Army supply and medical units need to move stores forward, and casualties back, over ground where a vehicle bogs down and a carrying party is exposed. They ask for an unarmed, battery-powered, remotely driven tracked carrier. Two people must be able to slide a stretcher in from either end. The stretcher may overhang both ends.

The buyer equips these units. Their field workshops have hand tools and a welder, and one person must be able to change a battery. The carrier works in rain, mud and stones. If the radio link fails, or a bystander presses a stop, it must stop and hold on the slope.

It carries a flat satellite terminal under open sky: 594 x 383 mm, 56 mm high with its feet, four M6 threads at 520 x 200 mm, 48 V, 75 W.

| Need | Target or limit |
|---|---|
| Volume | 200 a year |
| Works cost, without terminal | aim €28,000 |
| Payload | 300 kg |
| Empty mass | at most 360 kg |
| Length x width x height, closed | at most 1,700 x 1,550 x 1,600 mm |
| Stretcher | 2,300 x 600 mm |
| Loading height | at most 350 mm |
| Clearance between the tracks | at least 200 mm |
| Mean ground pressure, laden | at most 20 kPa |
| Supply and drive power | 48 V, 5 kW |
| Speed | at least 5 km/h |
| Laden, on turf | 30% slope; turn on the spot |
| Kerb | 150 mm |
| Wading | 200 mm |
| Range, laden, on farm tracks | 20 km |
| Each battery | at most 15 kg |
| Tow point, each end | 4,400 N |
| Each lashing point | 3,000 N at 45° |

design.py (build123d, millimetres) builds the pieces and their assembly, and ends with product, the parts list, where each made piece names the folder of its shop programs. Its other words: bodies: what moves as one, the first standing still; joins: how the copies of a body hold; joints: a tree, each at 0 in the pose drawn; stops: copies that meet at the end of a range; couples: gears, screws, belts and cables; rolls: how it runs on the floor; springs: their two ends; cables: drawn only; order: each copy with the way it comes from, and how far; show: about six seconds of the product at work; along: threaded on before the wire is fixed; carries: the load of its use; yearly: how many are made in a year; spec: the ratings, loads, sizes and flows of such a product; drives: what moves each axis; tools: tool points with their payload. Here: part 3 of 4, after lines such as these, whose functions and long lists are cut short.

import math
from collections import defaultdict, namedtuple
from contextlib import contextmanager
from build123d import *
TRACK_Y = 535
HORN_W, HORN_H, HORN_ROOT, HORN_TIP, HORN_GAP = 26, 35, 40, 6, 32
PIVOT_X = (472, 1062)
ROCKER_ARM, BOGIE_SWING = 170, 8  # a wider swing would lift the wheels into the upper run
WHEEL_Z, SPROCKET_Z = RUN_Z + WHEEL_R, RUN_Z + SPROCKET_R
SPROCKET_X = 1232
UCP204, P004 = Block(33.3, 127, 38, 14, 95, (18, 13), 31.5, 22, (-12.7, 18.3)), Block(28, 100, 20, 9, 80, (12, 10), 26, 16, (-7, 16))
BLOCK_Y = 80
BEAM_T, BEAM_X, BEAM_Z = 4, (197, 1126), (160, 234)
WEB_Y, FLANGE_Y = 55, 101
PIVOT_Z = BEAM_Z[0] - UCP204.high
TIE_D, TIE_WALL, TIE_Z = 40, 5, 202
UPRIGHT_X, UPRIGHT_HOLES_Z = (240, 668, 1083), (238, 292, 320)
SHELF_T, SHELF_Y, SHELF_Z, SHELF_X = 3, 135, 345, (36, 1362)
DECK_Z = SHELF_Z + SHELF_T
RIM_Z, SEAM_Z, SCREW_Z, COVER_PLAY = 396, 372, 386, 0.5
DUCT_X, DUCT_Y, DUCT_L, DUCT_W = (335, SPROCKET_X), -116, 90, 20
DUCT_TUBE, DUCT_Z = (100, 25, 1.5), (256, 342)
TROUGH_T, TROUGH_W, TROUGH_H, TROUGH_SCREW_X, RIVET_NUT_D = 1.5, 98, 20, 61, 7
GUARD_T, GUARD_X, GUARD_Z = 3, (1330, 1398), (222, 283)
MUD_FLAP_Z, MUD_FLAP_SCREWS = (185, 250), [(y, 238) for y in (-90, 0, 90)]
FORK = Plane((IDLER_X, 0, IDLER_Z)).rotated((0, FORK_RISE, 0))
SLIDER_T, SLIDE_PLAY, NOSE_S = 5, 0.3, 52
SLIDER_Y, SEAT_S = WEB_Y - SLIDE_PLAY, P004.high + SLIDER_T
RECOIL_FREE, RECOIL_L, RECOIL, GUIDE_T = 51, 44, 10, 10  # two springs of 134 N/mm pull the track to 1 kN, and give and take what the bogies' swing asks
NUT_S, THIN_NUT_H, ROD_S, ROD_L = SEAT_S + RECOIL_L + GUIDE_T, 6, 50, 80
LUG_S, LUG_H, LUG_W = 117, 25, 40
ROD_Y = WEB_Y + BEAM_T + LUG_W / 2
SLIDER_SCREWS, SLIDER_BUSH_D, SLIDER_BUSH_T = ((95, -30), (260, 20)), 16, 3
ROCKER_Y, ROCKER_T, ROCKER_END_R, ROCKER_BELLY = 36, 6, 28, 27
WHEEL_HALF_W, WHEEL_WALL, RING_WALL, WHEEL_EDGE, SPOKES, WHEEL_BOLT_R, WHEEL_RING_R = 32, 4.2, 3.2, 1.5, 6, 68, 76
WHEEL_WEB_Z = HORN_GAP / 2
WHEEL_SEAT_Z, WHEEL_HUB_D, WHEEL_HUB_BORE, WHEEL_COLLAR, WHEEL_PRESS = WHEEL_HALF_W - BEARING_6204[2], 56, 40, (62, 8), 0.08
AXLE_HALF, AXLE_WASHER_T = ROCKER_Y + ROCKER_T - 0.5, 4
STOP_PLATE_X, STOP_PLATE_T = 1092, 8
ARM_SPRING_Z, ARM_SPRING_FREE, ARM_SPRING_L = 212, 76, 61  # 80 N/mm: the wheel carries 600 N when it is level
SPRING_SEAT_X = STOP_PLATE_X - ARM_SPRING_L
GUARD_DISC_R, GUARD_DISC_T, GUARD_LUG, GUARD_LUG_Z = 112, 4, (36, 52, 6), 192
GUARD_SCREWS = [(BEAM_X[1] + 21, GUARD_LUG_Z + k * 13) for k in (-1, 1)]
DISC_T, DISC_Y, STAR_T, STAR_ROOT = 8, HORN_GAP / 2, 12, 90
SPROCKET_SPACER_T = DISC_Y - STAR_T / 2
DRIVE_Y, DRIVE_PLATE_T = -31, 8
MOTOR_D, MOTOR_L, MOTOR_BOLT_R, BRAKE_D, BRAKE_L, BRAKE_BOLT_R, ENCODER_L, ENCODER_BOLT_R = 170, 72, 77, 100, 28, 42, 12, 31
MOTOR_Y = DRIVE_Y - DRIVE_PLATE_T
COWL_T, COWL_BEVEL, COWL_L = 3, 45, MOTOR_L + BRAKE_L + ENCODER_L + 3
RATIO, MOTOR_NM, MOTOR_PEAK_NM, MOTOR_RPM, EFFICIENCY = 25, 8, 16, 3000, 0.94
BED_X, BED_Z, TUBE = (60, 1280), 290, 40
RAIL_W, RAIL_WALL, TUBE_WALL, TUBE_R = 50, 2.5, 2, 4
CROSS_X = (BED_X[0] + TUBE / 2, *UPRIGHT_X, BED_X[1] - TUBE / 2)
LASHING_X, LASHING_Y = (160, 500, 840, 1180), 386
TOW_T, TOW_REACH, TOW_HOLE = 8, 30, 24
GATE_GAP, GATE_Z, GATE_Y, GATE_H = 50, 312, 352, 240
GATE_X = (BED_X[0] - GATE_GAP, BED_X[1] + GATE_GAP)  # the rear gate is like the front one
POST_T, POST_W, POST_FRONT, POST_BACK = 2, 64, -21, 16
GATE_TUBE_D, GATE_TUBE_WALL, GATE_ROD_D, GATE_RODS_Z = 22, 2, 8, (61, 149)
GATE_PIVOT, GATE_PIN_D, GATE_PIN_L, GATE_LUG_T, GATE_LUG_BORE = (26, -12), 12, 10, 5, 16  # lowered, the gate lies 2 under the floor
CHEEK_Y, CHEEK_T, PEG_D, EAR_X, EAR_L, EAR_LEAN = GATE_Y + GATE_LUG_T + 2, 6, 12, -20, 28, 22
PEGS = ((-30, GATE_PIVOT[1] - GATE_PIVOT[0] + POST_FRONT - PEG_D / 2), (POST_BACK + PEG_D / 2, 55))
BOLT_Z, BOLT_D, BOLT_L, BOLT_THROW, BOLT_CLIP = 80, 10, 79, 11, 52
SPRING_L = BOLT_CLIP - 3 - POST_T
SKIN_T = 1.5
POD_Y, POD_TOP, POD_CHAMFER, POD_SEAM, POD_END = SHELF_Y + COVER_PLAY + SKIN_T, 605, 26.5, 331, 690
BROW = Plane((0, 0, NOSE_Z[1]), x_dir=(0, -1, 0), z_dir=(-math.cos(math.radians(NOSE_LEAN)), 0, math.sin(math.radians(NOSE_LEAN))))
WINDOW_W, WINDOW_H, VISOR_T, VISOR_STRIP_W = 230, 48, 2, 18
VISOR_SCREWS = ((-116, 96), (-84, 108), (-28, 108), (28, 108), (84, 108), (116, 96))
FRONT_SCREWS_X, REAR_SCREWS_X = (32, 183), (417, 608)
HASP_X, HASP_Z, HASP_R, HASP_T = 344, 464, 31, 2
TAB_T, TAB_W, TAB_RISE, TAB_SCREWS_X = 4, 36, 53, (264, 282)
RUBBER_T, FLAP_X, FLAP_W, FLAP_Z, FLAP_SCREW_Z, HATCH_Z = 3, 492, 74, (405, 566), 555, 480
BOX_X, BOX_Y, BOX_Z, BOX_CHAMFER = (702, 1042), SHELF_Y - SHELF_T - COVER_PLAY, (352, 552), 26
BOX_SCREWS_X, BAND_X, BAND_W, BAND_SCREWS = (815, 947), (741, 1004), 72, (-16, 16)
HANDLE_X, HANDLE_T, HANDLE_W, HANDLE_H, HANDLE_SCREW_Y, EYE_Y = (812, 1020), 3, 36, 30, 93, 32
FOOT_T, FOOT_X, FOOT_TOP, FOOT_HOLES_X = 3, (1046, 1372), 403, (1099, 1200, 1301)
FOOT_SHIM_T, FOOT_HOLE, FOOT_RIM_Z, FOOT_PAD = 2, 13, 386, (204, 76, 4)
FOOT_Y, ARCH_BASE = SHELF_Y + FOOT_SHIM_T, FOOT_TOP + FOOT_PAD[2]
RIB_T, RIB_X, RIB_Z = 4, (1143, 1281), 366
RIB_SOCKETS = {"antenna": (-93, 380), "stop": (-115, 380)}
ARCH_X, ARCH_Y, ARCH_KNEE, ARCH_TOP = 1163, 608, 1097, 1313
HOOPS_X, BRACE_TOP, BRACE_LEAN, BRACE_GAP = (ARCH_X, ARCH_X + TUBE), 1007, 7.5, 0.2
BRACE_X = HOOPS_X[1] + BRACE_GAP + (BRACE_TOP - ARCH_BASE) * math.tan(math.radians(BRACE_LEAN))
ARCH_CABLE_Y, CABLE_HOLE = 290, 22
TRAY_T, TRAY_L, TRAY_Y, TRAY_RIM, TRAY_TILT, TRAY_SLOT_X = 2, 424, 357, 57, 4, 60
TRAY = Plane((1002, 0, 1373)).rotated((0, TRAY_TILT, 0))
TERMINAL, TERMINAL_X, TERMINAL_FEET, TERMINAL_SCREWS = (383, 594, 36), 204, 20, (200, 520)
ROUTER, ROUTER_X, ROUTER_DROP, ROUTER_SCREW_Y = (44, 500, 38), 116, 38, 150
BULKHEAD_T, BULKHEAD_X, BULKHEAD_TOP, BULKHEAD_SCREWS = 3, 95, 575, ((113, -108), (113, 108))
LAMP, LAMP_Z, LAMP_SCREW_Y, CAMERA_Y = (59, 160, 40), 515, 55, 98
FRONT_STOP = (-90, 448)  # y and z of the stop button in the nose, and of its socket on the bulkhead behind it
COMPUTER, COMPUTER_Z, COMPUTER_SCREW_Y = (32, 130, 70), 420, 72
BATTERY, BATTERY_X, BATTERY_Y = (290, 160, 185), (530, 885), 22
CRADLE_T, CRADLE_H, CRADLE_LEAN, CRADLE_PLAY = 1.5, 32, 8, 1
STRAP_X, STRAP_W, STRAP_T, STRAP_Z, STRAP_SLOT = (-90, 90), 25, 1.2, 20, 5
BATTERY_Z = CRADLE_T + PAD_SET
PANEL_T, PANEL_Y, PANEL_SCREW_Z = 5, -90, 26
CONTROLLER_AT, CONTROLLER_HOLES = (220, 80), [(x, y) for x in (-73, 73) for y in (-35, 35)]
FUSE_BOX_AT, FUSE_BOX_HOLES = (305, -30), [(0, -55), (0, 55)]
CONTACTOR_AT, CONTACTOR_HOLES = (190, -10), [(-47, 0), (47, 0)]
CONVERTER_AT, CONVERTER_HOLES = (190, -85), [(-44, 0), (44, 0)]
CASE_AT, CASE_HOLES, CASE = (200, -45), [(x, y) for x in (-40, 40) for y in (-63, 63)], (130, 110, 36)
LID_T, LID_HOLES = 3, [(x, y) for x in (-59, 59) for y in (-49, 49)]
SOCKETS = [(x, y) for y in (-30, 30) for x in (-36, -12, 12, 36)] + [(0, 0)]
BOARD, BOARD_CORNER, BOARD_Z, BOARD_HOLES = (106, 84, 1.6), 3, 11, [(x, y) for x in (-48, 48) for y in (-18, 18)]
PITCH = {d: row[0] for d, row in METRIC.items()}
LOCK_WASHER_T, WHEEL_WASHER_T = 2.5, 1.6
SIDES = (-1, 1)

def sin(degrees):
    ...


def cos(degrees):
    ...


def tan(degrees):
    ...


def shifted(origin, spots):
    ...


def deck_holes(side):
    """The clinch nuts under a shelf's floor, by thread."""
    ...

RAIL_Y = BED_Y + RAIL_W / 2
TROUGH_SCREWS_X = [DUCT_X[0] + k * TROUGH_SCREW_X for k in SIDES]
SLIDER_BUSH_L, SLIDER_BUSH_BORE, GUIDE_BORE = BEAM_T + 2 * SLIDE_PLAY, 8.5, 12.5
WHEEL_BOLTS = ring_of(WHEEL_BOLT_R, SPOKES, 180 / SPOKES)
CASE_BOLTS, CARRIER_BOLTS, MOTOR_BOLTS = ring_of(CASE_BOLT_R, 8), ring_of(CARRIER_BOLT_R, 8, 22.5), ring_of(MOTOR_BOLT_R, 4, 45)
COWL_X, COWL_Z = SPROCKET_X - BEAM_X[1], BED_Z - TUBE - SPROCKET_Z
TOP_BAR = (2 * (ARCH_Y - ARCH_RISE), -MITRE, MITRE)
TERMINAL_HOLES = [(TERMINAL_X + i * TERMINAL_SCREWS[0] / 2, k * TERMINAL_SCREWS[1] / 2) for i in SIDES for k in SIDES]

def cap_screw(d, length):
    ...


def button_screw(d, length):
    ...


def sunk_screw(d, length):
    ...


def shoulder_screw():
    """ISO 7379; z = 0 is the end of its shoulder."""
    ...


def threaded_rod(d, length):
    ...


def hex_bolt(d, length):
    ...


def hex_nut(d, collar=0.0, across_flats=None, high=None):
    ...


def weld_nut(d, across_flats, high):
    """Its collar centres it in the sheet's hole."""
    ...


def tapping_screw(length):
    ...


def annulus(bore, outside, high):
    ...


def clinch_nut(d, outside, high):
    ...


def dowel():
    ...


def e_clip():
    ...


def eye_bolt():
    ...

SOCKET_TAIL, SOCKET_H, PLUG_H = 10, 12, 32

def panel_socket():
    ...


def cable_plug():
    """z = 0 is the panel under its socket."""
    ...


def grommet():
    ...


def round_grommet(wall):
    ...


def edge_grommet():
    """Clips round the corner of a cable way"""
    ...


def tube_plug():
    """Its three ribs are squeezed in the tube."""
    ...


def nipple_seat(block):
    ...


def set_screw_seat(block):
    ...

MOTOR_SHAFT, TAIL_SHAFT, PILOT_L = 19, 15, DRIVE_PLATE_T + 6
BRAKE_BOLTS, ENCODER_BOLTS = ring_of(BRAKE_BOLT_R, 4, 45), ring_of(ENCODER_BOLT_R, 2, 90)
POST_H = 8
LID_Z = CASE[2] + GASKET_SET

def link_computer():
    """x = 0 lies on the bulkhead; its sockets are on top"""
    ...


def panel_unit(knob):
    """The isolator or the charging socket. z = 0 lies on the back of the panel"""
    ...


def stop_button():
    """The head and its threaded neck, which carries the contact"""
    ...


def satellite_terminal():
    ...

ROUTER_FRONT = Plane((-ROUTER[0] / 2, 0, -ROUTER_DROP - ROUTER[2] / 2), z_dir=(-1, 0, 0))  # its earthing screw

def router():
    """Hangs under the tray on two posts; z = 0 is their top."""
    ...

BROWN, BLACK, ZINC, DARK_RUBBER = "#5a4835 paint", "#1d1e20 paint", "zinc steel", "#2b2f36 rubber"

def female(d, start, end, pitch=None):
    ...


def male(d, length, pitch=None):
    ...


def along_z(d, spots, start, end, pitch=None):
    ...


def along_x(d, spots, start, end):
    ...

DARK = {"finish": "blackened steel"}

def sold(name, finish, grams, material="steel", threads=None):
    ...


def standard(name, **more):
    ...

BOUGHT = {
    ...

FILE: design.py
    "Link computer": (sold("link computer 12 V 15 W with inertial unit, position receiver and PoE output, IP67", "#3a3c3e paint", 450, "aluminium", along_x(4, [(k * COMPUTER_SCREW_Y, 0) for k in SIDES], 0, 8)), link_computer),
    "Isolator": (sold("two-pole battery isolator switch 48 V 275 A, IP67", "#b3261e plastic", 200, "PBT-GF30", along_z(4, [(0, k * PANEL_SCREW_Z) for k in SIDES], 0, -10)), panel_unit, True),
    "Charging socket": (sold("charging socket 60 V 50 A with cap, IP67", "grey plastic", 150, "PBT-GF30", along_z(4, [(0, k * PANEL_SCREW_Z) for k in SIDES], 0, -10)), panel_unit, False),
    "Stop button": (sold("latching emergency stop switch 22 mm, 24 V 6 A, IP67", "#c0281e plastic", 50, "PA6", [male(22, 14, 1)]), stop_button),
    "Button nut": (sold("panel nut M22x1", "black plastic", 4, "PA6", along_z(22, [(0, 0)], 0, 5, 1)), hex_nut, 22, 0, 27, 5),
    "Satellite terminal": (sold("flat satellite terminal 594 x 383, 48 V 75 W", "#14211e plastic", 2900, "PC", along_z(6, shifted((-TERMINAL_X, 0), TERMINAL_HOLES), 0, 14)), satellite_terminal),
    "Router": (sold("radio router 48 V 12 W with WLAN and cellular links, IP67", "#101418 plastic", 900, "PC", along_z(6, [(0, k * ROUTER_SCREW_Y) for k in SIDES], 0, -14)
                    + [female(6, ROUTER_FRONT.origin, ROUTER_FRONT.from_local_coords((0, 0, -13)))]), router),
    "Grommet": (sold(f"oblong grommet {DUCT_L} x {DUCT_W}", "black rubber", 8, "rubber EPDM"), grommet),
    "Foot grommet": (sold("grommet 22 for 3 mm sheet", "black rubber", 2, "rubber EPDM"), round_grommet, FOOT_T),
    "Bar grommet": (sold("grommet 22 for 2 mm sheet", "black rubber", 2, "rubber EPDM"), round_grommet, TUBE_WALL),
    "Edge grommet": (sold("clip-on edge grommet strip for 1.5 mm sheet", "black rubber", 4, "rubber EPDM"), edge_grommet),
    "Tube plug": (sold("ribbed tube plug 22", "black plastic", 2, "LDPE"), tube_plug),
    "Panel socket": (sold("keyed M12 panel socket with pigtail, 12 A, IP67", "nickel", 14, "brass", [male(12, SOCKET_TAIL, 1), male(12, 1, 1) | {"from": [0, 0, SOCKET_H], "to": [0, 0, 3]}]), panel_socket),
    "Socket nut": (sold("panel nut M12x1", "nickel", 3, "brass", along_z(12, [(0, 0)], 0, 4, 1)), hex_nut, 12, 0, 17, 4),
    "Cable plug": (sold("keyed M12 cable plug, 12 A, IP67", "black plastic", 12, "PA6", along_z(12, [(0, 0)], 4, SOCKET_H, 1)), cable_plug),
    "Weld nut": (sold("weld nut DIN 929 M10", ZINC, 11, threads=along_z(10, [(0, 0)], -1, 8)), weld_nut, 10, 17, 8),
    "Tension rod": (standard(f"ROD M12x{ROD_L}"), threaded_rod, 12, ROD_L),
    "Tension nut": (standard("ISO4035 M12"), hex_nut, 12, 0, None, THIN_NUT_H),
    "Block bolt": (standard("ISO4017 M10x35"), hex_bolt, 10, 35),
    "Idler bolt": (standard("ISO4017 M8x30"), hex_bolt, 8, 30),
    "Block nut": (standard("ISO7040 M8"), hex_nut, 8, 2.4),
    "Lock washer": (sold("wide wedge-lock washer pair DIN 25201 M10", ZINC, 4), annulus, 10.7, 21, LOCK_WASHER_T),
    "Small lock washer": (sold("wide wedge-lock washer pair DIN 25201 M8", "blackened steel", 3), annulus, 8.7, 16.6, LOCK_WASHER_T),
    "Slider screw": (standard("ISO4762 M8x20", **DARK), cap_screw, 8, 20),
    "Slider nut": (sold("weld nut DIN 929 M8", ZINC, 6, threads=along_z(8, [(0, 0)], -1, 6.5)), weld_nut, 8, 14, 6.5),
    "Spring screw": (standard("ISO4762 M10x12", **DARK), cap_screw, 10, 12),
    "Axle screw": (standard("ISO7380 M10x20", **DARK), button_screw, 10, 20),
    "Axle washer": (sold("hardened heavy washer DIN 6340 M10", "blackened steel", 17), annulus, 10.5, 28, AXLE_WASHER_T),
    "Wheel screw": (standard("ISO4762 M6x55", **DARK), cap_screw, 6, 55),
    "Wheel washer": (standard("ISO7089 M6", **DARK), annulus, 6.4, 12, WHEEL_WASHER_T),
    "Wheel nut": (standard("ISO7040 M6", **DARK), hex_nut, 6, 1.8),
    "Flange screw": (standard("ISO4762 M8x50", **DARK), cap_screw, 8, 50),
    "Reducer screw": (standard("ISO10642 M8x20"), sunk_screw, 8, 20),
    "Motor screw": (standard("ISO4762 M6x80"), cap_screw, 6, 80),
    "Brake screw": (standard("ISO4762 M5x35"), cap_screw, 5, 35),
    "Guard screw": (standard("ISO4762 M8x12", **DARK), cap_screw, 8, 12),
    "Gate screw": (sold(f"shoulder screw ISO 7379 {GATE_PIN_D} x {GATE_PIN_L}, M10", "stainless steel", 34, "stainless steel", [male(10, 16)]), shoulder_screw),
    "Gate nut": (standard("ISO4035 M10", **DARK), hex_nut, 10, 0, None, 5),
    "Stop peg": (standard("ISO2338 12x20", finish=BROWN), dowel),
    "Bolt clip": (standard("DIN6799 8"), e_clip),
    "Foot bolt": (standard("ISO4017 M10x20"), hex_bolt, 10, 20),
    "Dark foot bolt": (standard("ISO4017 M10x20", **DARK), hex_bolt, 10, 20),
    "Pod screw": (standard("ISO7380 M6x10", finish="#6f6252 paint"), button_screw, 6, 10),
    "Hasp bolt": (standard("ISO4017 M6x10"), hex_bolt, 6, 10),
    "Clinch nut": (standard("CLINCH M6"), clinch_nut, 6, 11, 4),
    "Small clinch nut": (standard("CLINCH M5"), clinch_nut, 5, 8.7, 2),
    "Rivet nut": (sold("knurled blind rivet nut M5, flush head", ZINC, 1.5, threads=along_z(5, [(0, 0)], 0, 11)), annulus, 5, RIVET_NUT_D, 11),
    "Eye bolt": (sold("eye bolt M5", "blackened steel", 8, threads=[male(5, 7)]), eye_bolt),
    "Trim screw": (standard("TAPPING 4.2x9.5"), tapping_screw, 9.5),
    "Handle screw": (standard("TAPPING 4.2x13"), tapping_screw, 13),
    "Deck screw": (standard("ISO4762 M6x10"), cap_screw, 6, 10),
    "Mount screw": (standard("ISO4762 M6x12"), cap_screw, 6, 12),
    "Unit screw": (standard("ISO4762 M5x10"), cap_screw, 5, 10),
    "Small screw": (standard("ISO4762 M4x10"), cap_screw, 4, 10),
    "Lid screw": (standard("ISO4762 M4x12"), cap_screw, 4, 12),
    "Board screw": (standard("ISO4762 M3x8"), cap_screw, 3, 8),
}


def folder(name):
    return name.lower().replace(" ", "_")


# ---------------------------------------------------------------- places, in the order of assembly

places, bodies, joins, order = defaultdict(list), defaultdict(list), [], []
open_steps = [order]
UP, DOWN, FORWARD, BACK = (0, 0, 1), (0, 0, -1), (-1, 0, 0), (1, 0, 0)
HAND = {-1: "left", 1: "right"}
IN_LINE = Location()


def across(k):
    return (0, k, 0)


def at(point, way=UP, x_dir=None):
    """A place whose z axis points along way."""
    return Plane(point, x_dir=x_dir or ((0, 1, 0) if abs(way[0]) > 0.9 else Vector(1, 0, 0) - Vector(way) * Vector(way).X), z_dir=way).location


def plate(x, y, z, t):
    """The place of a flat piece that stands upright along the vehicle, with its middle at y."""
    return Plane((x, y + t / 2, z), x_dir=(1, 0, 0), z_dir=(0, -1, 0)).location


def axis_of(place):
    return tuple(round(v, 4) + 0.0 for v in Plane(place).z_dir)


def copy(name, place, body="frame"):
    places[name].append(place)
    bodies[body].append(named := f"{name}-{len(places[name])}")
    return named


def step(copies, way=None, travel=None, **how):
    open_steps[-1].append({"put": list(copies), **({"from": list(way), "travel": travel} if way else {}), **how})
    return list(copies)


def put(name, place, way=None, travel=None, body="frame", **how):
    return step([copy(name, place, body)], way, travel, **how)[0]


def fasten(name, where, travel=40, body="frame", reach=None):
    """Copies that each go in along their own axis. reach: the moves that lead on outward from there."""
    copies, ways = [copy(name, place, body) for place in where], [axis_of(place) for place in where]
    for way in dict.fromkeys(ways):
        alike = [c for c, w in zip(copies, ways) if w == way]
        if reach:
            step(alike, path=[[round(v * travel, 3) for v in way], *map(list, reach)])
        else:
            step(alike, way, travel)
    return copies


def fasten_locked(name, where, *how, washer="Lock washer", **more):
    fasten(washer, where, *how, **more)
    return fasten(name, [place * Pos(0, 0, LOCK_WASHER_T) for place in where], *how, **more)


def join(how, one, *others):
    joins.extend([one, other, how] for other in others)


@contextmanager
def aside(name, way=None, travel=None, **how):
    """What is built in here goes together on the bench, and is then put on as one."""
    open_steps.append([])
    yield
    steps = open_steps.pop()
    open_steps[-1].append({"group": name, "steps": steps})
    step(["@" + name], way, travel, **how)


joints, stops, couples, drives, springs = [], [], [], [], []
named = {}


def hinge(name, on, point, **more):
    joints.append({"name": name, "type": "hinge", "on": on, "moves": name, "at": [round(v, 3) for v in point], "axis": [0, 1, 0], **more})


def unit_frame(side):
    return Pos(0, side * TRACK_Y, 0)


def on_deck(side, x, y, z=DECK_Z):
    """A point of a track unit, from its y measured outward."""
    return (x, side * (TRACK_Y + y), z)


def gate_frame(end):
    return Pos(GATE_X[end], 0, GATE_Z) * Rot(0, 0, 180 * end)


def gate_way(end, x, y, z):
    return (x, y, z) if end == 0 else (-x, -y, z)


def sprocket_axis(side, y, way=1, x_dir=None):
    """On a sprocket's axis, y outward from the track's middle. Its z axis points outward, or inward if way is -1."""
    return at(on_deck(side, SPROCKET_X, y, SPROCKET_Z), across(side * way), x_dir)


def weld_frame():
    """MAG welded in a jig, then powder coated with the threads masked."""
    tube_z = BED_Z - TUBE / 2
    rails = named["rails"] = {-1: put("Bed rail", at((BED_X[0], -RAIL_Y, tube_z), BACK))}
    tubes = step([copy("Cross tube", at((x, 0, tube_z), across(1))) for x in CROSS_X], across(1), 60)
    rails[1] = put("Bed rail", at((BED_X[0], RAIL_Y, tube_z), BACK), across(1), 60)
    for rail in rails.values():
        join("weld", rail, *tubes)
    named["floor"] = put("Bed floor", IN_LINE, UP, 80)
    join("weld", named["floor"], *tubes, *rails.values())
    for side in SIDES:
        for x in LASHING_X:
            seat = Pos(x, side * LASHING_Y, BED_Z) * Rot(0, 0, 90 - 90 * side)
            named["saddle"], _ = step([copy("Lashing saddle", seat), copy("Lashing ring", seat)], UP, 40)
            join("weld", rails[side], named["saddle"])
    for end in (0, 1):
        named["tow eye"] = put("Tow eye", Pos(BED_X[end], 0, BED_Z - TUBE - TOW_T) * Rot(0, 0, 180 * end), DOWN, 40)
        join("weld", tubes[-end], named["tow eye"])
        for k in SIDES:
            named["cheek", end, k] = put(f"Gate cheek {HAND[k]}", gate_frame(end) * Pos(0, k * CHEEK_Y, 0), UP, 100)
            named["pegs", end, k] = fasten("Stop peg", [gate_frame(end) * at((x, k * (CHEEK_Y + CHEEK_T), z), across(-k)) for x, z in PEGS])
            join("weld", named["cheek", end, k], rails[k if end == 0 else -k], *named["pegs", end, k])
    for side in SIDES:
        here, uprights = unit_frame(side), {}
        ducts = step([copy("Cable duct", Pos(*on_deck(side, x, DUCT_TUBE[1] / 2 - SHELF_Y, DUCT_Z[0]))) for x in DUCT_X], across(side), 40)
        with aside(f"{HAND[side]} track frame", across(side), 100):
            beams = {}
            for k in SIDES:
                with aside(f"{HAND[side]} unit's {HAND[k]} beam", *((across(k), 60) if k > 0 else ())):
                    beams[k] = named["beam", side, k] = put(f"Beam {HAND[k]}", here)
                    join("weld", beams[k], *fasten("Weld nut", [here * at((x + i * UCP204.bolts / 2, k * BLOCK_Y, BEAM_Z[0] + BEAM_T)) for x in PIVOT_X for i in SIDES], 30))
                if k < 0:
                    ties = named["ties", side] = step([copy("Beam tie", here * at((PIVOT_X[0], 0, TIE_Z), across(1))), copy("Stop plate", here * at((STOP_PLATE_X, 0, 0), BACK))], across(1), 60)
            for k in SIDES:
                uprights[k] = step([copy("Upright", here * Pos(x, 0, 0) * Rot(0, 0, 90 - 90 * k)) for x in UPRIGHT_X], across(k), 80)
                lug = put("Tension lug", here * FORK.location * at((LUG_S, k * ROD_Y, 0), BACK, UP), across(k), 60)
                join("weld", beams[k], *ties, *uprights[k], lug)
                join("weld", uprights[k][0], lug)
            lug = put("Guard lug", plate(*on_deck(side, BEAM_X[1], WEB_Y + GUARD_LUG[2] / 2, GUARD_LUG_Z), GUARD_LUG[2]), BACK, 40)
            join("weld", lug, beams[side], uprights[side][-1])
            with aside(f"{HAND[side]} cowl", BACK, 150):
                face = put("Drive plate", sprocket_axis(side, DRIVE_Y, -1))
                halves = [put(piece, sprocket_axis(side, MOTOR_Y, -1, (k * side, 0, 0)), across(-side), 40) for piece, k in (("Drive cowl", 1), ("Drive skid", -1))]
                join("weld", face, *halves)
                join("weld", *halves)
            join("weld", halves[0], beams[-side], uprights[-side][-1])
            with aside(f"{HAND[side]} shelf", UP, 80):
                tray = named["shelf", side] = put(f"Shelf {HAND[side]}", here)
                rim = [(x, k) for x in FRONT_SCREWS_X + REAR_SCREWS_X for k in SIDES] + [(HASP_X, side)]
                join("press", tray, *fasten("Clinch nut", [here * at((x, k * (SHELF_Y - SHELF_T), SCREW_Z), across(-k)) for x, k in rim]))
                for d, piece in ((6, "Clinch nut"), (5, "Small clinch nut")):
                    join("press", tray, *fasten(piece, [at(on_deck(side, *spot, SHELF_Z), DOWN) for spot in deck_holes(side)[d]]))
                nuts = fasten("Weld nut", [here * at((x, k * (SHELF_Y - SHELF_T), SEAM_Z), across(-k)) for k in SIDES for x in FOOT_HOLES_X[:2 + (k == side)]])
                panel = put("Switch panel", plate(*on_deck(side, FLAP_X, PANEL_Y - PANEL_T / 2), PANEL_T), UP, 80)
                cradles = named["cradles", side] = step([copy("Battery cradle", Pos(*on_deck(side, x, BATTERY_Y))) for x in BATTERY_X], UP, 80)
            with aside(f"{HAND[side]} rear guard", BACK, 300):
                guard = put(f"Rear guard {HAND[side]}", here)
                join("press", guard, *fasten("Clinch nut", [here * at((GUARD_X[1] - GUARD_T, y, z), FORWARD) for y, z in MUD_FLAP_SCREWS]))
            join("weld", tray, *nuts, panel, *cradles, guard, *uprights[-1], *uprights[1])
            join("weld", guard, uprights[side][-1])
        join("weld", rails[side], *uprights[-side], *ducts, halves[0])


def hang_gate(end):
    name, here = ("front gate", "rear gate")[end], gate_frame(end)
    way = lambda *v: gate_way(end, *v)
    pivot = lambda k, y: here * at((GATE_PIVOT[0], k * y, GATE_PIVOT[1]), across(k))
    with aside(name, path=[list(way(-90, 0, 0)), [0, 0, 350]]):
        lower = put("Gate tube", here * at((0, 0, 0), across(1)), body=name)
        posts = {k: put("Gate post", here * Pos(0, k * (GATE_Y - POST_W / 2), 0), way(0, k or 1, 0), 100 if k else GATE_Y + 60, name) for k in (0, -1, 1)}
        bars = step([copy(piece, here * at((0, 0, z), across(1)), name) for piece, z in (("Gate tube", GATE_H), *(("Gate rod", z) for z in GATE_RODS_Z))], across(1), 2 * GATE_Y + 20)
        for post in posts.values():
            join("weld", post, lower, *bars)
        join("press", bars[0], *fasten("Tube plug", [here * at((0, k * GATE_Y, GATE_H), across(k)) for k in SIDES], body=name))
        for k in SIDES:
            join("weld", posts[k], put("Gate lug", here * plate(0, k * (GATE_Y + GATE_LUG_T / 2), 0, GATE_LUG_T), way(0, k, 0), 30, name))
        fasten("Gate bush", [pivot(k, GATE_Y + GATE_LUG_T) for k in SIDES], body=name)
    fasten("Gate screw", [pivot(k, CHEEK_Y) * Rot(180, 0, 0) for k in SIDES])
    fasten("Gate nut", [pivot(k, CHEEK_Y + CHEEK_T) for k in SIDES], 20)
    drawn = {}
    for k in SIDES:
        body, knob = f"{name} bolt {1 + (k > 0)}", here * at((0, k * (GATE_Y - POST_W), BOLT_Z), across(k))
        point = lambda z: list((knob * Pos(0, 0, z)).position)
        with aside(body + " spring", way(1, 0, 0), 50):
            sleeve = put("Bolt sleeve", knob, body=body)
            spring = put("Bolt spring", knob * Pos(0, 0, POST_T), way(0, -k, 0), 50, name)
        bolt = put("Gate bolt", knob, way(0, -k, 0), BOLT_L + 10, body)
        put("Bolt clip", knob * Pos(0, 0, BOLT_CLIP) * Rot(0, 0, 180), way(1, 0, 0), 40, body)
        joints.append({"name": body, "type": "slide", "on": name, "moves": body, "at": point(0), "axis": way(0, -k, 0), "range": [0, BOLT_THROW]})
        stops.extend([{"joint": body, "at": 0, "between": [bolt, posts[k]]}, {"joint": body, "at": BOLT_THROW, "between": [sleeve, posts[k]]}])
        springs.append({"copy": spring, "from": [name, point(POST_T)], "to": [body, point(POST_T + SPRING_L)]})
        drawn[body] = BOLT_THROW
    hinge(name, "frame", pivot(1, 0).position, axis=way(0, -1, 0), range=[0, 90], after=drawn, holds_by=[bolt, named["cheek", end, 1]])
    stops.extend({"joint": name, "at": angle, "between": [posts[1], peg]} for angle, peg in zip((90, 0), named["pegs", end, 1]))

def pillow_blocks(name, block, seat, housing_body, shaft_body):
    """A block on each end of a shaft. seat: the shaft's middle, with z pointing away from the blocks' feet."""
    for k in SIDES:
        here = seat * Pos(0, k * BLOCK_Y, 0) * Rot(0, 0, 90 - 90 * k)
        step([copy(f"{name} block", here, housing_body), copy(f"{name} ring", here, shaft_body)], axis_of(here * at((0, 0, 0), across(1))), 60)
        fasten("Set screw", [here * set_screw_seat(block).location], 20, shaft_body)
        fasten("Grease nipple", [here * nipple_seat(block).location], 20, housing_body)


def road_wheel(side, number, x, bogie):
    """Both bearings go into the hub; then the two halves are pushed onto it and bolted together over its collar."""
    body, centre = f"{HAND[side]} wheel {number}", (x, side * TRACK_Y, WHEEL_Z)
    faces = {k: at(centre, across(k), (-k, 0, 0)) for k in SIDES}
    with aside(body, across(1), 80):
        hub = put("Wheel hub", faces[1], body=body)
        for k in SIDES:
            seat = faces[k] * Pos(0, 0, WHEEL_SEAT_Z)
            inner, outer = step([copy("Wheel bearing inner", seat, bogie), copy("Wheel bearing outer", seat, body)], across(k), 40)
            if k < 0:
                axle = put("Wheel axle", faces[1], across(1), 90, bogie)
            join("press", outer, hub)
            join("press", inner, axle)
        halves = [put("Wheel half", faces[k], across(k), 50, body) for k in SIDES]
        join("press", hub, *halves)
        for piece, k in (("Wheel screw", side), ("Wheel nut", -side)):
            bosses = [faces[k] * Pos(u, v, WHEEL_WEB_Z + WHEEL_WALL) for u, v in WHEEL_BOLTS]
            fasten("Wheel washer", bosses, 30, body)
            fasten(piece, [boss * Pos(0, 0, WHEEL_WASHER_T) for boss in bosses], 70, body)
        fasten("Wheel spacer", [faces[k] * Pos(0, 0, WHEEL_HALF_W) for k in SIDES], 30, bogie)
    hinge(body, bogie, centre)
    named["wheel", side, number] = halves[1]
    return centre


def side_plate(pivot, k):
    return plate(pivot[0], pivot[1] + k * (ROCKER_Y + ROCKER_T / 2), PIVOT_Z, ROCKER_T)


def close_bogie(pivot, wheels, bogie):
    """Clamps the side plates onto the axles, and slides the spacers and blocks onto the pivot shaft."""
    for piece, lift in (("Axle washer", 0), ("Axle screw", AXLE_WASHER_T)):
        fasten(piece, [at((x, y + k * (ROCKER_Y + ROCKER_T + lift), z), across(k)) for k in SIDES for x, y, z in wheels], body=bogie)
    fasten("Pivot spacer", [Pos(*pivot) * at((0, k * (ROCKER_Y + ROCKER_T), 0), across(k)) for k in SIDES], 80, bogie)
    pillow_blocks("Pillow", UCP204, Pos(*pivot) * Rot(180, 0, 0), "frame", bogie)


def hang_bogie(pivot, bogie, moving, fixed, **more):
    fasten_locked("Block bolt", [at((pivot[0] + i * UCP204.bolts / 2, pivot[1] + k * BLOCK_Y, BEAM_Z[0] - UCP204.foot), DOWN) for i in SIDES for k in SIDES], 50)
    hinge(bogie, "frame", pivot, range=[-BOGIE_SWING, BOGIE_SWING], **more)
    stops.extend({"joint": bogie, "at": k * BOGIE_SWING, "between": [moving, fixed]} for k in SIDES)


def front_bogie(side):
    bogie, pivot = f"{HAND[side]} front bogie", (PIVOT_X[0], side * TRACK_Y, PIVOT_Z)
    with aside(bogie, DOWN, 200):
        rocker = put("Rocker", side_plate(pivot, -1), body=bogie)
        put("Pivot shaft", at(pivot, across(1)), across(1), 100, bogie)
        wheels = [road_wheel(side, number, pivot[0] + k * ROCKER_ARM, bogie) for number, k in ((1, -1), (2, 1))]
        put("Rocker", side_plate(pivot, 1), across(1), 100, bogie)
        close_bogie(pivot, wheels, bogie)
    hang_bogie(pivot, bogie, rocker, named["ties", side][0], holds_by="load")


def rear_bogie(side):
    """The third road wheel on its sprung arm. It is bolted on at full droop, where the spring is almost slack"""
    bogie, pivot = f"{HAND[side]} rear bogie", (PIVOT_X[1], side * TRACK_Y, PIVOT_Z)
    fixed, moving = (on_deck(side, x, 0, ARM_SPRING_Z) for x in (STOP_PLATE_X, SPRING_SEAT_X))
    fasten("Spring screw", [at(fixed, FORWARD)])
    spring = put("Arm spring", at(moving, BACK), path=[[-15, 0, 0], [0, 0, -250]])
    with aside(bogie, path=[[-12, 0, 0], [0, 0, -250]]):
        arm = put("Wheel arm", side_plate(pivot, -1), body=bogie)
        put("Pivot shaft", at(pivot, across(1)), across(1), 100, bogie)
        put("Spring seat", at(moving, FORWARD), across(1), 40, bogie)
        fasten("Spring screw", [at(moving, BACK)], body=bogie)
        wheel = road_wheel(side, 3, pivot[0] - ROCKER_ARM, bogie)
        put("Wheel arm", side_plate(pivot, 1), across(1), 100, bogie)
        close_bogie(pivot, [wheel], bogie)
    hang_bogie(pivot, bogie, arm, named["ties", side][1])
    springs.append({"copy": spring, "from": ["frame", list(fixed)], "to": [bogie, list(moving)]})


def fit_drive(side):
    """The sprocket is bolted round the reducer on the bench. They go onto the drive plate from outside; motor, brake and encoder follow from the belly."""
    spin, rotor = f"{HAND[side]} sprocket", f"{HAND[side]} rotor"
    centre, out, inward = (SPROCKET_X, side * TRACK_Y, SPROCKET_Z), across(side), across(-side)
    outer, inner = (lambda y, spot=(0, 0), way=way: sprocket_axis(side, y, way) * Pos(*spot) for way in (1, -1))
    upright = lambda y: sprocket_axis(side, y, 1, UP)
    ring = lambda y, t: plate(*on_deck(side, SPROCKET_X, y, SPROCKET_Z), t)
    tail = MOTOR_Y - MOTOR_L
    put("Grommet", Pos(*on_deck(side, SPROCKET_X, DUCT_Y, SPROCKET_Z + COWL_Z - COWL_T)), path=[[0, 0, -10], [0, -60 * side, 0]])
    with aside(spin, path=[[0, side * (PILOT_L + 2), 0], [0, 0, -300]]):
        case, _, sun = step([copy("Reducer case", outer(DRIVE_Y), spin), copy("Reducer carrier", outer(DRIVE_Y)), copy("Reducer sun", upright(DRIVE_Y), rotor)])
        put("Tapped disc", ring(-DISC_Y - DISC_T / 2, DISC_T), inward, 40, spin)
        put("Sprocket star", ring(0, STAR_T), out, 70, spin)
        put("Sprocket spacer", ring(DISC_Y - SPROCKET_SPACER_T / 2, SPROCKET_SPACER_T), out, 70, spin)
        named["sprocket", side] = put("Sprocket disc", ring(DISC_Y + DISC_T / 2, DISC_T), out, 70, spin)
        fasten_locked("Flange screw", [outer(DISC_Y + DISC_T, spot) for spot in CASE_BOLTS], 60, spin, washer="Small lock washer")
    fasten("Reducer screw", [inner(MOTOR_Y, spot) for spot in CARRIER_BOLTS], COWL_L + 25)
    motor = step([copy("Motor stator", upright(MOTOR_Y)), copy("Motor rotor", upright(MOTOR_Y), rotor)], inward, COWL_L + 40)
    fasten("Motor screw", [inner(tail, spot) for spot in MOTOR_BOLTS], 130)
    step([copy("Brake body", outer(tail)), copy("Brake disc", upright(tail), rotor)], inward, 70)
    fasten("Brake screw", [inner(tail - BRAKE_L, spot) for spot in BRAKE_BOLTS], 60)
    _, disc = step([copy("Encoder body", outer(tail - BRAKE_L)), copy("Encoder disc", outer(tail - BRAKE_L), rotor)], inward, 30)
    join("glue", disc, motor[1])  # retaining compound
    fasten("Small screw", [inner(tail - BRAKE_L - 3, spot) for spot in ENCODER_BOLTS])
    guard_y = WEB_Y + GUARD_LUG[2]
    put("Sprocket guard", ring(guard_y + GUARD_DISC_T / 2, GUARD_DISC_T), path=[[0, 5 * side, 0], [0, 0, -280]])
    fasten("Guard screw", [at(on_deck(side, x, guard_y + GUARD_DISC_T, z), out) for x, z in GUARD_SCREWS], 90)
    hinge(spin, "frame", centre)
    hinge(rotor, "frame", centre)
    couples.append({"follows": rotor, "drive": spin, "ratio": -RATIO, "between": [sun, case], "unit": True})
    drives.append({"joint": spin, "by": motor, "rated": round(MOTOR_NM * RATIO * EFFICIENCY), "peak": round(MOTOR_PEAK_NM * RATIO * EFFICIENCY), "speed": 6 * MOTOR_RPM / RATIO, "brake": True})


def idler(side):
    """Two sliders carry the idler's blocks. A spring pushes each forward; it is set by screwing its guide along the tension rod. A nut locks the guide, and another the rod in its lug."""
    slide, spin, here = f"{HAND[side]} tensioner", f"{HAND[side]} idler", unit_frame(side) * FORK.location
    ahead, behind = axis_of(here * at((0, 0, 0), FORWARD)), axis_of(here * at((0, 0, 0), BACK))
    for k in SIDES:
        body, locking = (f"{slide} {what} {1 + (k > 0)}" for what in ("guide", "nut"))
        on_rod = lambda s, way=FORWARD: here * at((s, k * ROD_Y, 0), way, UP)
        fasten("Tension rod", [on_rod(ROD_S)], 100)
        jam, = fasten("Tension nut", [on_rod(LUG_S)], 80)
        lock, = fasten("Tension nut", [on_rod(NUT_S + THIN_NUT_H)], 60, locking)
        guide = put("Spring guide", on_rod(SEAT_S + RECOIL_L, BACK), ahead, 60, body)
        spring = put("Recoil spring", on_rod(SEAT_S, BACK), ahead, 60)
        slack = round(360 * (LUG_S - NUT_S - 2 * THIN_NUT_H) / PITCH[12])
        thread = {"type": "screw", "on": "frame", "at": list(on_rod(NUT_S).position), "axis": behind, "pitch": PITCH[12], "range": [0, slack]}
        joints.extend([{"name": locking, "moves": locking, **thread}, {"name": body, "moves": body, **thread, "after": {locking: slack}, "holds_by": [lock, guide]}])
        stops.append({"joint": locking, "at": slack, "between": [lock, jam]})
        springs.append({"copy": spring, "from": [body, list(on_rod(SEAT_S + RECOIL_L).position)], "to": [slide, list(on_rod(SEAT_S).position)]})
        through = lambda y, way: [here * at((s, k * y, up), across(way * k)) for s, up in SLIDER_SCREWS]
        with aside(f"{HAND[side]} unit's {HAND[k]} slider", ahead, 320):
            slider = put(f"Slider {HAND[k]}", here, body=slide)
            join("weld", slider, *fasten("Slider nut", through(SLIDER_Y - SLIDER_T, -1), 25, slide))
        for piece, y in (("Slider bush", SLIDER_Y), ("Slider screw", SLIDER_Y + SLIDER_BUSH_L + SLIDER_BUSH_T)):
            fasten(piece, through(y, 1), 65, slide, reach=[(0, 0, -250)] if k != side else None)
    with aside(spin, ahead, 150):
        spindle = put("Idler shaft", here * at((0, 0, 0), across(1)), body=spin)
        rollers = fasten("Idler roller", [here * at((0, k * HORN_GAP / 2, 0), across(k)) for k in SIDES], 100, spin)
        join("press", spindle, *rollers)
        pillow_blocks("Idler", P004, here * Rot(0, -90, 0), slide, spin)
    for k in SIDES:
        through = lambda s, way: [here * at((s, k * BLOCK_Y, i * P004.bolts / 2), way) for i in SIDES]
        fasten_locked("Idler bolt", through(P004.high - P004.foot, FORWARD), 50, slide, washer="Small lock washer")
        fasten("Block nut", through(SEAT_S, BACK), 16, slide, reach=[(0, 38 * k, 0), (-200, 0, 0)])
    joints.append({"name": slide, "type": "slide", "on": "frame", "moves": slide, "at": list(here.position), "axis": behind, "range": [0, RECOIL]})
    stops.append({"joint": slide, "at": RECOIL, "between": [slider, guide]})
    hinge(spin, slide, here.position)
    named["idler", side] = rollers[side > 0]


def wind_track(side):
    track = named["track", side] = put("Track", unit_frame(side), in_place="wound")  # laid round the wheels and closed with its hinge pin
    stops.append({"joint": f"{HAND[side]} tensioner", "at": 0, "between": [named["idler", side], track]})
    for follower, wheel in ((f"{HAND[side]} idler", named["idler", side]), *((f"{HAND[side]} wheel {n}", named["wheel", side, n]) for n in (1, 2, 3))):
        couples.append({"follows": follower, "drive": f"{HAND[side]} sprocket", "between": [wheel, named["sprocket", side]], "belt": track})
    put("Mud flap", unit_frame(side) * at((GUARD_X[1], 0, 0), BACK), BACK, 30)
    fasten("Pod screw", [unit_frame(side) * at((GUARD_X[1] + RUBBER_T, y, z), BACK) for y, z in MUD_FLAP_SCREWS])


def fit_sockets(where, wall):
    fasten("Panel socket", where, 20)
    fasten("Socket nut", [place * Pos(0, 0, -wall) * Rot(180, 0, 0) for place in where], 20)


def deck_unit(side, name, origin, holes):
    turn = Rot(0, 0, 90 - 90 * side) if name == "Motor controller" else IN_LINE
    put(name, Pos(*on_deck(side, *origin)) * turn, UP, 120)
    fasten("Unit screw", [at(on_deck(side, *p, DECK_Z + 4)) for p in shifted(origin, holes)], 100)


def fit_electrics(side):
    here = unit_frame(side)
    step([copy("Grommet", Pos(*on_deck(side, x, DUCT_Y, SHELF_Z))) for x in DUCT_X], UP, 20)
    with aside(f"{HAND[side]} bulkhead", UP, 250):
        put("Bulkhead", here)
        fit_sockets([here * at((BULKHEAD_X, *FRONT_STOP), FORWARD)], BULKHEAD_T)
        join("glue", *step([copy(piece, here * Pos(BULKHEAD_X, 0, LAMP_Z)) for piece in ("Lamp", "Lamp optic")], FORWARD, 30))  # the lamp is bought sealed, with its optic in it
        put("Camera", here * Pos(BULKHEAD_X, CAMERA_Y, LAMP_Z), FORWARD, 30)
        back = BULKHEAD_X + BULKHEAD_T
        fasten("Mount screw", [here * at((back, k * LAMP_SCREW_Y, LAMP_Z), BACK) for k in SIDES])
        fasten("Board screw", [here * at((back, CAMERA_Y, LAMP_Z + k * 12), BACK) for k in SIDES])
        if side > 0:
            put("Link computer", here * Pos(back, 0, COMPUTER_Z), BACK, 30)
            fasten("Small screw", [here * at((BULKHEAD_X, k * COMPUTER_SCREW_Y, COMPUTER_Z), FORWARD) for k in SIDES])
    fasten("Deck screw", [here * at((x, y, DECK_Z + BULKHEAD_T)) for x, y in BULKHEAD_SCREWS])
    deck_unit(side, "Motor controller", CONTROLLER_AT, CONTROLLER_HOLES)
    deck_unit(side, "Fuse box", FUSE_BOX_AT, FUSE_BOX_HOLES)
    if side < 0:
        deck_unit(side, "Contactor", CONTACTOR_AT, CONTACTOR_HOLES)
        deck_unit(side, "Converter", CONVERTER_AT, CONVERTER_HOLES)
    else:
        deck_unit(side, "Control case", CASE_AT, CASE_HOLES)
        case = Pos(*on_deck(side, *CASE_AT))
        put("Control board", case * Pos(0, 0, BOARD_Z), UP, 60)
        fasten("Board screw", [case * Pos(x, y, BOARD_Z + BOARD[2]) for x, y in BOARD_HOLES])
        put("Case gasket", case * Pos(0, 0, CASE[2]), UP, 60)
        with aside("case lid", UP, 60):
            put("Case lid", case * Pos(0, 0, LID_Z))
            sockets = [case * Pos(x, y, LID_Z + LID_T) for x, y in SOCKETS]
            fit_sockets(sockets, LID_T)
        fasten("Lid screw", [case * Pos(x, y, LID_Z + LID_T) for x, y in LID_HOLES])
        fasten("Cable plug", sockets)
    panel = at(on_deck(side, FLAP_X, PANEL_Y, HATCH_Z), across(-side))
    put("Isolator" if side < 0 else "Charging socket", panel, across(side), 50)
    fasten("Lid screw", [panel * Pos(0, k * PANEL_SCREW_Z, PANEL_T) for k in SIDES])


def fit_batteries(side):
    """Each is lowered into its cradle by its handle, and strapped down."""
    for x, cradle in zip(BATTERY_X, named["cradles", side]):
        seat = Pos(*on_deck(side, x, BATTERY_Y))
        join("glue", cradle, put("Battery pad", seat * Pos(0, 0, CRADLE_T), UP, 250))  # self-adhesive
        pack = put("Battery", seat * Pos(0, 0, BATTERY_Z), UP, 250)
        for strap in step([copy("Battery strap", seat * Pos(along, 0, 0) * Rot(0, 0, 90 - 90 * side)) for along in STRAP_X], in_place="threaded"):
            join("tie", strap, cradle, pack)


def fit_covers(side):
    here, out = unit_frame(side), across(side)
    wall = lambda x, k, y, z: here * at((x, k * y, z), across(k))

    def close_end(cover, name, x, way):
        end = put(name, here * at((x, 0, 0), BACK), way, 30)
        join("weld", cover, end)
        join("clamp", end, put("Edge grommet", here * at((x + SKIN_T / 2, 0, 0), (-side, 0, 0), across(-side)), path=[[0, -6 * side, -6], [0, 0, -60]]))

    with aside(f"{HAND[side]} box", UP, 250):
        hood = put("Box hood", here)
        close_end(hood, "Box end", BOX_X[0], FORWARD)
        close_end(hood, "Box end", BOX_X[1] - SKIN_T, BACK)
        join("press", hood, *fasten("Clinch nut", [here * at((x, k * (BOX_Y - SKIN_T), SCREW_Z), across(-k)) for k in SIDES for x in BOX_SCREWS_X]))
        step([copy("Box band", here * Pos(x, 0, 0)) for x in BAND_X], UP, 220)
        fasten("Trim screw", [wall(x + dx, k, BOX_Y + RUBBER_T, SCREW_Z + 3) for k in SIDES for x in BAND_X for dx in BAND_SCREWS])
        for x, z in zip(HANDLE_X, (BOX_Z[1], BOX_Z[1] + RUBBER_T)):
            seat = here * Pos(x, 0, z) * Rot(0, 0, 90 - 90 * side)
            if x == HANDLE_X[0]:
                put("Box handle", seat, UP, 30)
            else:
                with aside(f"{HAND[side]} handle with eye", UP, 30):
                    join("press", put("Box handle", seat), *fasten("Small clinch nut", [seat * at((0, EYE_Y, HANDLE_H - HANDLE_T), DOWN)]))
                    fasten("Eye bolt", [seat * Pos(0, EYE_Y, HANDLE_H)])
            fasten("Handle screw", [seat * Pos(0, k * HANDLE_SCREW_Y, HANDLE_T) for k in SIDES])
    fasten("Pod screw", [wall(x, k, SHELF_Y, SCREW_Z) for k in SIDES for x in BOX_SCREWS_X])
    with aside(f"{HAND[side]} pod rear", UP, 250):
        shell = put(f"Pod rear {HAND[side]}", here)
        close_end(shell, "Pod end", POD_END - SKIN_T, BACK)
        join("press", shell, *fasten("Clinch nut", [at(on_deck(side, HASP_X, POD_Y - SKIN_T, HASP_Z), across(-side))]))
        put("Hatch flap", plate(*on_deck(side, FLAP_X, -POD_Y - RUBBER_T / 2, 0), RUBBER_T), across(-side), 30)
        fasten("Trim screw", [wall(FLAP_X + dx, -side, POD_Y + RUBBER_T, FLAP_SCREW_Z) for dx in BAND_SCREWS])
    fasten("Cable plug", [here * at((BULKHEAD_X, *FRONT_STOP), FORWARD)])
    with aside(f"{HAND[side]} pod front", FORWARD, 400):
        join("weld", put("Pod front", here), put("Pod nose", here, FORWARD, 60))
        put("Visor", here * BROW.location, tuple(BROW.z_dir), 30)
        put("Visor strip", here * BROW.location * Pos(0, 0, VISOR_T), tuple(BROW.z_dir), 30)
        fasten("Trim screw", [here * BROW.location * Pos(*p, VISOR_T + SKIN_T) for p in VISOR_SCREWS])
        put("Pod tab", here * Pos(0, 0, POD_TOP), UP, 30)
        fasten("Handle screw", [here * Pos(x, 0, POD_TOP + TAB_T) for x in TAB_SCREWS_X], 15)
        fasten("Stop button", [here * at((0, *FRONT_STOP), FORWARD)], 60)
        fasten("Button nut", [here * at((SKIN_T, *FRONT_STOP), BACK)], 60)
    fasten("Pod screw", [wall(x, k, POD_Y, SCREW_Z) for k in SIDES for x in FRONT_SCREWS_X + REAR_SCREWS_X], 12)
    put("Hasp", plate(*on_deck(side, HASP_X, POD_Y + HASP_T / 2, HASP_Z), HASP_T), out, 30)
    fasten("Hasp bolt", [wall(HASP_X, side, POD_Y + HASP_T, HASP_Z)])
    fasten("Pod screw", [wall(HASP_X, side, POD_Y + HASP_T, SCREW_Z)])


def close_trough():
    spots = {side: [(x, side * RAIL_Y, BED_Z - TUBE) for x in TROUGH_SCREWS_X] for side in SIDES}
    for side in SIDES:
        join("press", named["rails"][side], *step([copy("Rivet nut", at(spot)) for spot in spots[side]], DOWN, 30))  # each is upset inside the rail
    put("Cable trough", Pos(DUCT_X[0], 0, BED_Z - TUBE), DOWN, 60)
    fasten("Unit screw", [at(spot, DOWN) * Pos(0, 0, TROUGH_T) for side in SIDES for spot in spots[side]])


ARCH_LEADS = {-1: ("stop",), 1: ("stop", "antenna")}


def rib_sockets(side):
    return [at(on_deck(side, RIB_X[0] - RIB_T, *RIB_SOCKETS[lead]), FORWARD) for lead in ARCH_LEADS[side]]


def raise_arch():
    with aside("arch", UP, 120):
        tops = [put("Arch top", at((x, -TOP_BAR[0] / 2, ARCH_TOP), across(1), UP), *((BACK, 60) if x > ARCH_X else ())) for x in HOOPS_X]
        join("weld", *tops)
        for side in SIDES:
            y, slope = side * ARCH_Y, ((0, -side * sin(45), cos(45)), (0, side * cos(45), sin(45)))
            shoulders = [put("Arch shoulder", at((x, y, ARCH_KNEE), *slope), across(side), 60) for x in HOOPS_X]
            leg = put("Arch leg", at((ARCH_X, y, ARCH_BASE), UP, across(side)), DOWN, 60)
            knee = put("Arch knee", at((HOOPS_X[1], y, BRACE_TOP), UP, across(side)), BACK, 60)
            brace = put("Arch brace", Pos(BRACE_X, y, ARCH_BASE) * Rot(0, -BRACE_LEAN, 0), BACK, 60)
            for shoulder, top, post in zip(shoulders, tops, (leg, knee)):
                join("weld", shoulder, top, post)
            join("weld", knee, leg, brace)
            pad = put("Foot pad", Pos(0, y, FOOT_TOP), DOWN, 60)
            foot = put(f"Arch foot {HAND[side]}", unit_frame(side), DOWN, 60)
            join("weld", pad, leg, brace, foot)
            join("weld", foot, *step([copy("Foot rib", at(on_deck(side, x - RIB_T * (side > 0), 0, 0), (side, 0, 0), across(side))) for x in RIB_X], DOWN, 80))
            fit_sockets(rib_sockets(side), RIB_T)
        join("weld", put("Tray", TRAY.location, UP, 80), *tops)
        fasten("Foot grommet", [at((ARCH_X, ARCH_Y, FOOT_TOP - FOOT_T), DOWN)], 70)
        fasten("Bar grommet", [at((ARCH_X - TUBE / 2, ARCH_CABLE_Y, ARCH_TOP), FORWARD)], 200)
        put("Router", TRAY.location * Pos(ROUTER_X, 0, 0), DOWN, 100)
        fasten("Mount screw", [TRAY.location * Pos(ROUTER_X, k * ROUTER_SCREW_Y, TRAY_T) for k in SIDES])
        fasten("Hasp bolt", [TRAY.location * Pos(ROUTER_X, 0, 0) * ROUTER_FRONT.location])
        put("Satellite terminal", TRAY.location * Pos(TERMINAL_X, 0, TRAY_T), tuple(TRAY.z_dir), 80)
        fasten("Mount screw", [TRAY.location * at((x, y, 0), DOWN) for x, y in TERMINAL_HOLES])
        fasten("Stop button", [at(on_deck(side, FOOT_X[1], 0, SEAM_Z), BACK) for side in SIDES], 60)
        fasten("Button nut", [at(on_deck(side, FOOT_X[1] - FOOT_T, 0, SEAM_Z), FORWARD) for side in SIDES], 60)
    for side in SIDES:
        fasten("Cable plug", rib_sockets(side), 130)
        for k in SIDES:
            put("Foot shim", unit_frame(side) * plate(0, k * (SHELF_Y + FOOT_SHIM_T / 2), 0, FOOT_SHIM_T), DOWN, 45)
            for piece, row in (("Foot bolt", FOOT_HOLES_X[:2]), ("Dark foot bolt", FOOT_HOLES_X[2:2 + (k == side)])):
                fasten_locked(piece, [unit_frame(side) * at((x, k * (FOOT_Y + FOOT_T), SEAM_Z), across(k)) for x in row], 25, reach=[(0, 0, 300)] if k != side else None)


weld_frame()
for end in (0, 1):
    hang_gate(end)
for build in (fit_drive, front_bogie, rear_bogie, idler, wind_track, fit_electrics):
    for side in SIDES:
        build(side)
close_trough()
raise_arch()
for side in SIDES:
    fit_batteries(side)
    fit_covers(side)

# ---------------------------------------------------------------- harness
# 48 V, 116 A rated, 130 A at most: four packs, each with its own protection (2 x 6 mm2, 50 A fuses) > a fuse box in each pod, the two linked under
#   the bed (2 x 6 mm2, 70 A) > 150 A main fuse > isolator > contactor (2 x 16 mm2) > a controller in each pod, which draws 65 A at most (2 x 6 mm2).
#   The leads are silicone cables with both poles. The charging socket feeds the right fuse box (30 A). Under 60 V, the frame needs no earth.
# Each controller: three phases to its motor (3 x 6 mm2; 55 A rated, 110 A for 30 s), and one screened cable to the motor's terminal box for Hall
#   sensors, thermistor, encoder (5 V) and brake (48 V, 0.5 A). Short leads go on from there to the brake and the encoder.
# 12 V, 20 A: converter behind the isolator > link computer (10 A), and > control board (5 A fuse) > two lamps (1.5 A each) and contactor coil (0.6 A).
#   The board commands both controllers over CAN. The computer feeds the two cameras, and router and terminal over Ethernet (48 V, 2 A).
# Stop: the two right buttons, the two left buttons (on the contactor's interlock terminals), the coil and a transistor on the board, which opens when the
#   link is lost, lie in series. The board senses the line behind all four buttons, and wants a reset before it closes again.
# Enable, 48 V, 1.2 A: battery side of the contactor > 3 A fuse > its auxiliary contact > a lead to each controller. This line alone feeds the brake's coil and
#   the safe-torque-off input; neither has a path from the motor's bus. When the contactor drops, both bridges are blocked and both brakes close, even on a slope.
# Every lead to the control case, to the arch and to the front buttons ends in an M12 plug. The case's pigtails lie in loops, and the front buttons' leads are spirals that draw up clear of the track, so that
#   the lid and the pods' front shells can be laid aside; they are drawn straight
# The plugs on the other units, the ties at the slots of shelves and trough, and the in-line fuses of the converter (10 A), the enable line and each controller (70 A) are not drawn

cables = []
MAIN, POWER, SIGNAL, DATA, THIN = 17, 12, 8, 6, 5
UNDER_BED, DROP_Y = BED_Z - TUBE - 13, DUCT_Y - 2


def cable(d, *corners):
    """Runs straight between the corners and rounds each with a little over three diameters."""
    points = [Vector(corner) for corner in corners]
    ways = [(b - a).normalized() for a, b in zip(points, points[1:])]
    stations, radius = [(points[0], ways[0])], 3.15 * d
    for point, before, after in zip(points[1:], ways, ways[1:]):
        half = before.get_angle(after) / 2
        reach = radius * tan(half)
        middle = [(point + (after - before).normalized() * radius * (1 / cos(half) - 1), (before + after).normalized())] if half > 20 else []
        stations += [(point - before * reach, before), *middle, (point + after * reach, after)]
    stations.append((points[-1], ways[-1]))
    cables.append({"d": d, "finish": "orange rubber" if d >= POWER and min(p.Z for p in points) > SHELF_Z else "black rubber",
                   "through": [["frame", [round(v, 2) + 0.0 for v in point], [round(v, 3) + 0.0 for v in way]] for point, way in stations]})


def risers(side, origin, posts, top):
    """For each post of a unit: the corners of a cable that leaves it upward, as far as a given level."""
    return [lambda level, x=x, y=y: [on_deck(side, x, y, top), on_deck(side, x, y, level)] for x, y in shifted(origin, posts)]


def terminals(side, origin, size, posts):
    return risers(side, origin, posts, DECK_Z + size[2] + POST_H)


def under_bed(x, left_level, right_level):
    """From the left pod down its duct, along the trough, and up into the right pod."""
    return [on_deck(side, x, DROP_Y, z) for side, z in ((-1, left_level), (-1, UNDER_BED), (1, UNDER_BED), (1, right_level))]


def to_lane(side, lane, level):
    """Down to a lane along the shelf's inner rim. A lane: the x where it starts, its y and its z."""
    x, y, z = lane
    return [on_deck(side, x, y, level), on_deck(side, x, y, z)]


def to_bulkhead(side, y, x):
    return [(x, side * TRACK_Y + y, LAMP_Z), (BULKHEAD_X, side * TRACK_Y + y, LAMP_Z)]


BATTERY_LANE, PHASE_LANE, SIGNAL_LANE, STOP_LANE, DATA_LANE = (410, -77, 374), (418, DROP_Y, 357), (400, -107, 355), (386, -99, 352), (425, -99, 360)
# The height at which each cable crosses its pod, clear of the others.
LEVEL = dict(pack=440, box=450, phases=560, signals=545, own=460, can=480, computer=490, poe=575, lamp_r=560, camera_r=550,
             stop_l=495, stop_r=515, link_l=520, link_r=495, feed_l=570, feed_r=530, volt_l=425, volt_r=445, can_l=425, can_r=455, coil_l=460, coil_r=485,
             host_l=490, host_r=520, enable=455, enable_l=520, enable_r=565, front_l=472, front_r=455)
RIB_PLUG_X, RIB_TAIL_X = RIB_X[0] - RIB_T - PLUG_H, RIB_X[0] - RIB_T + SOCKET_TAIL
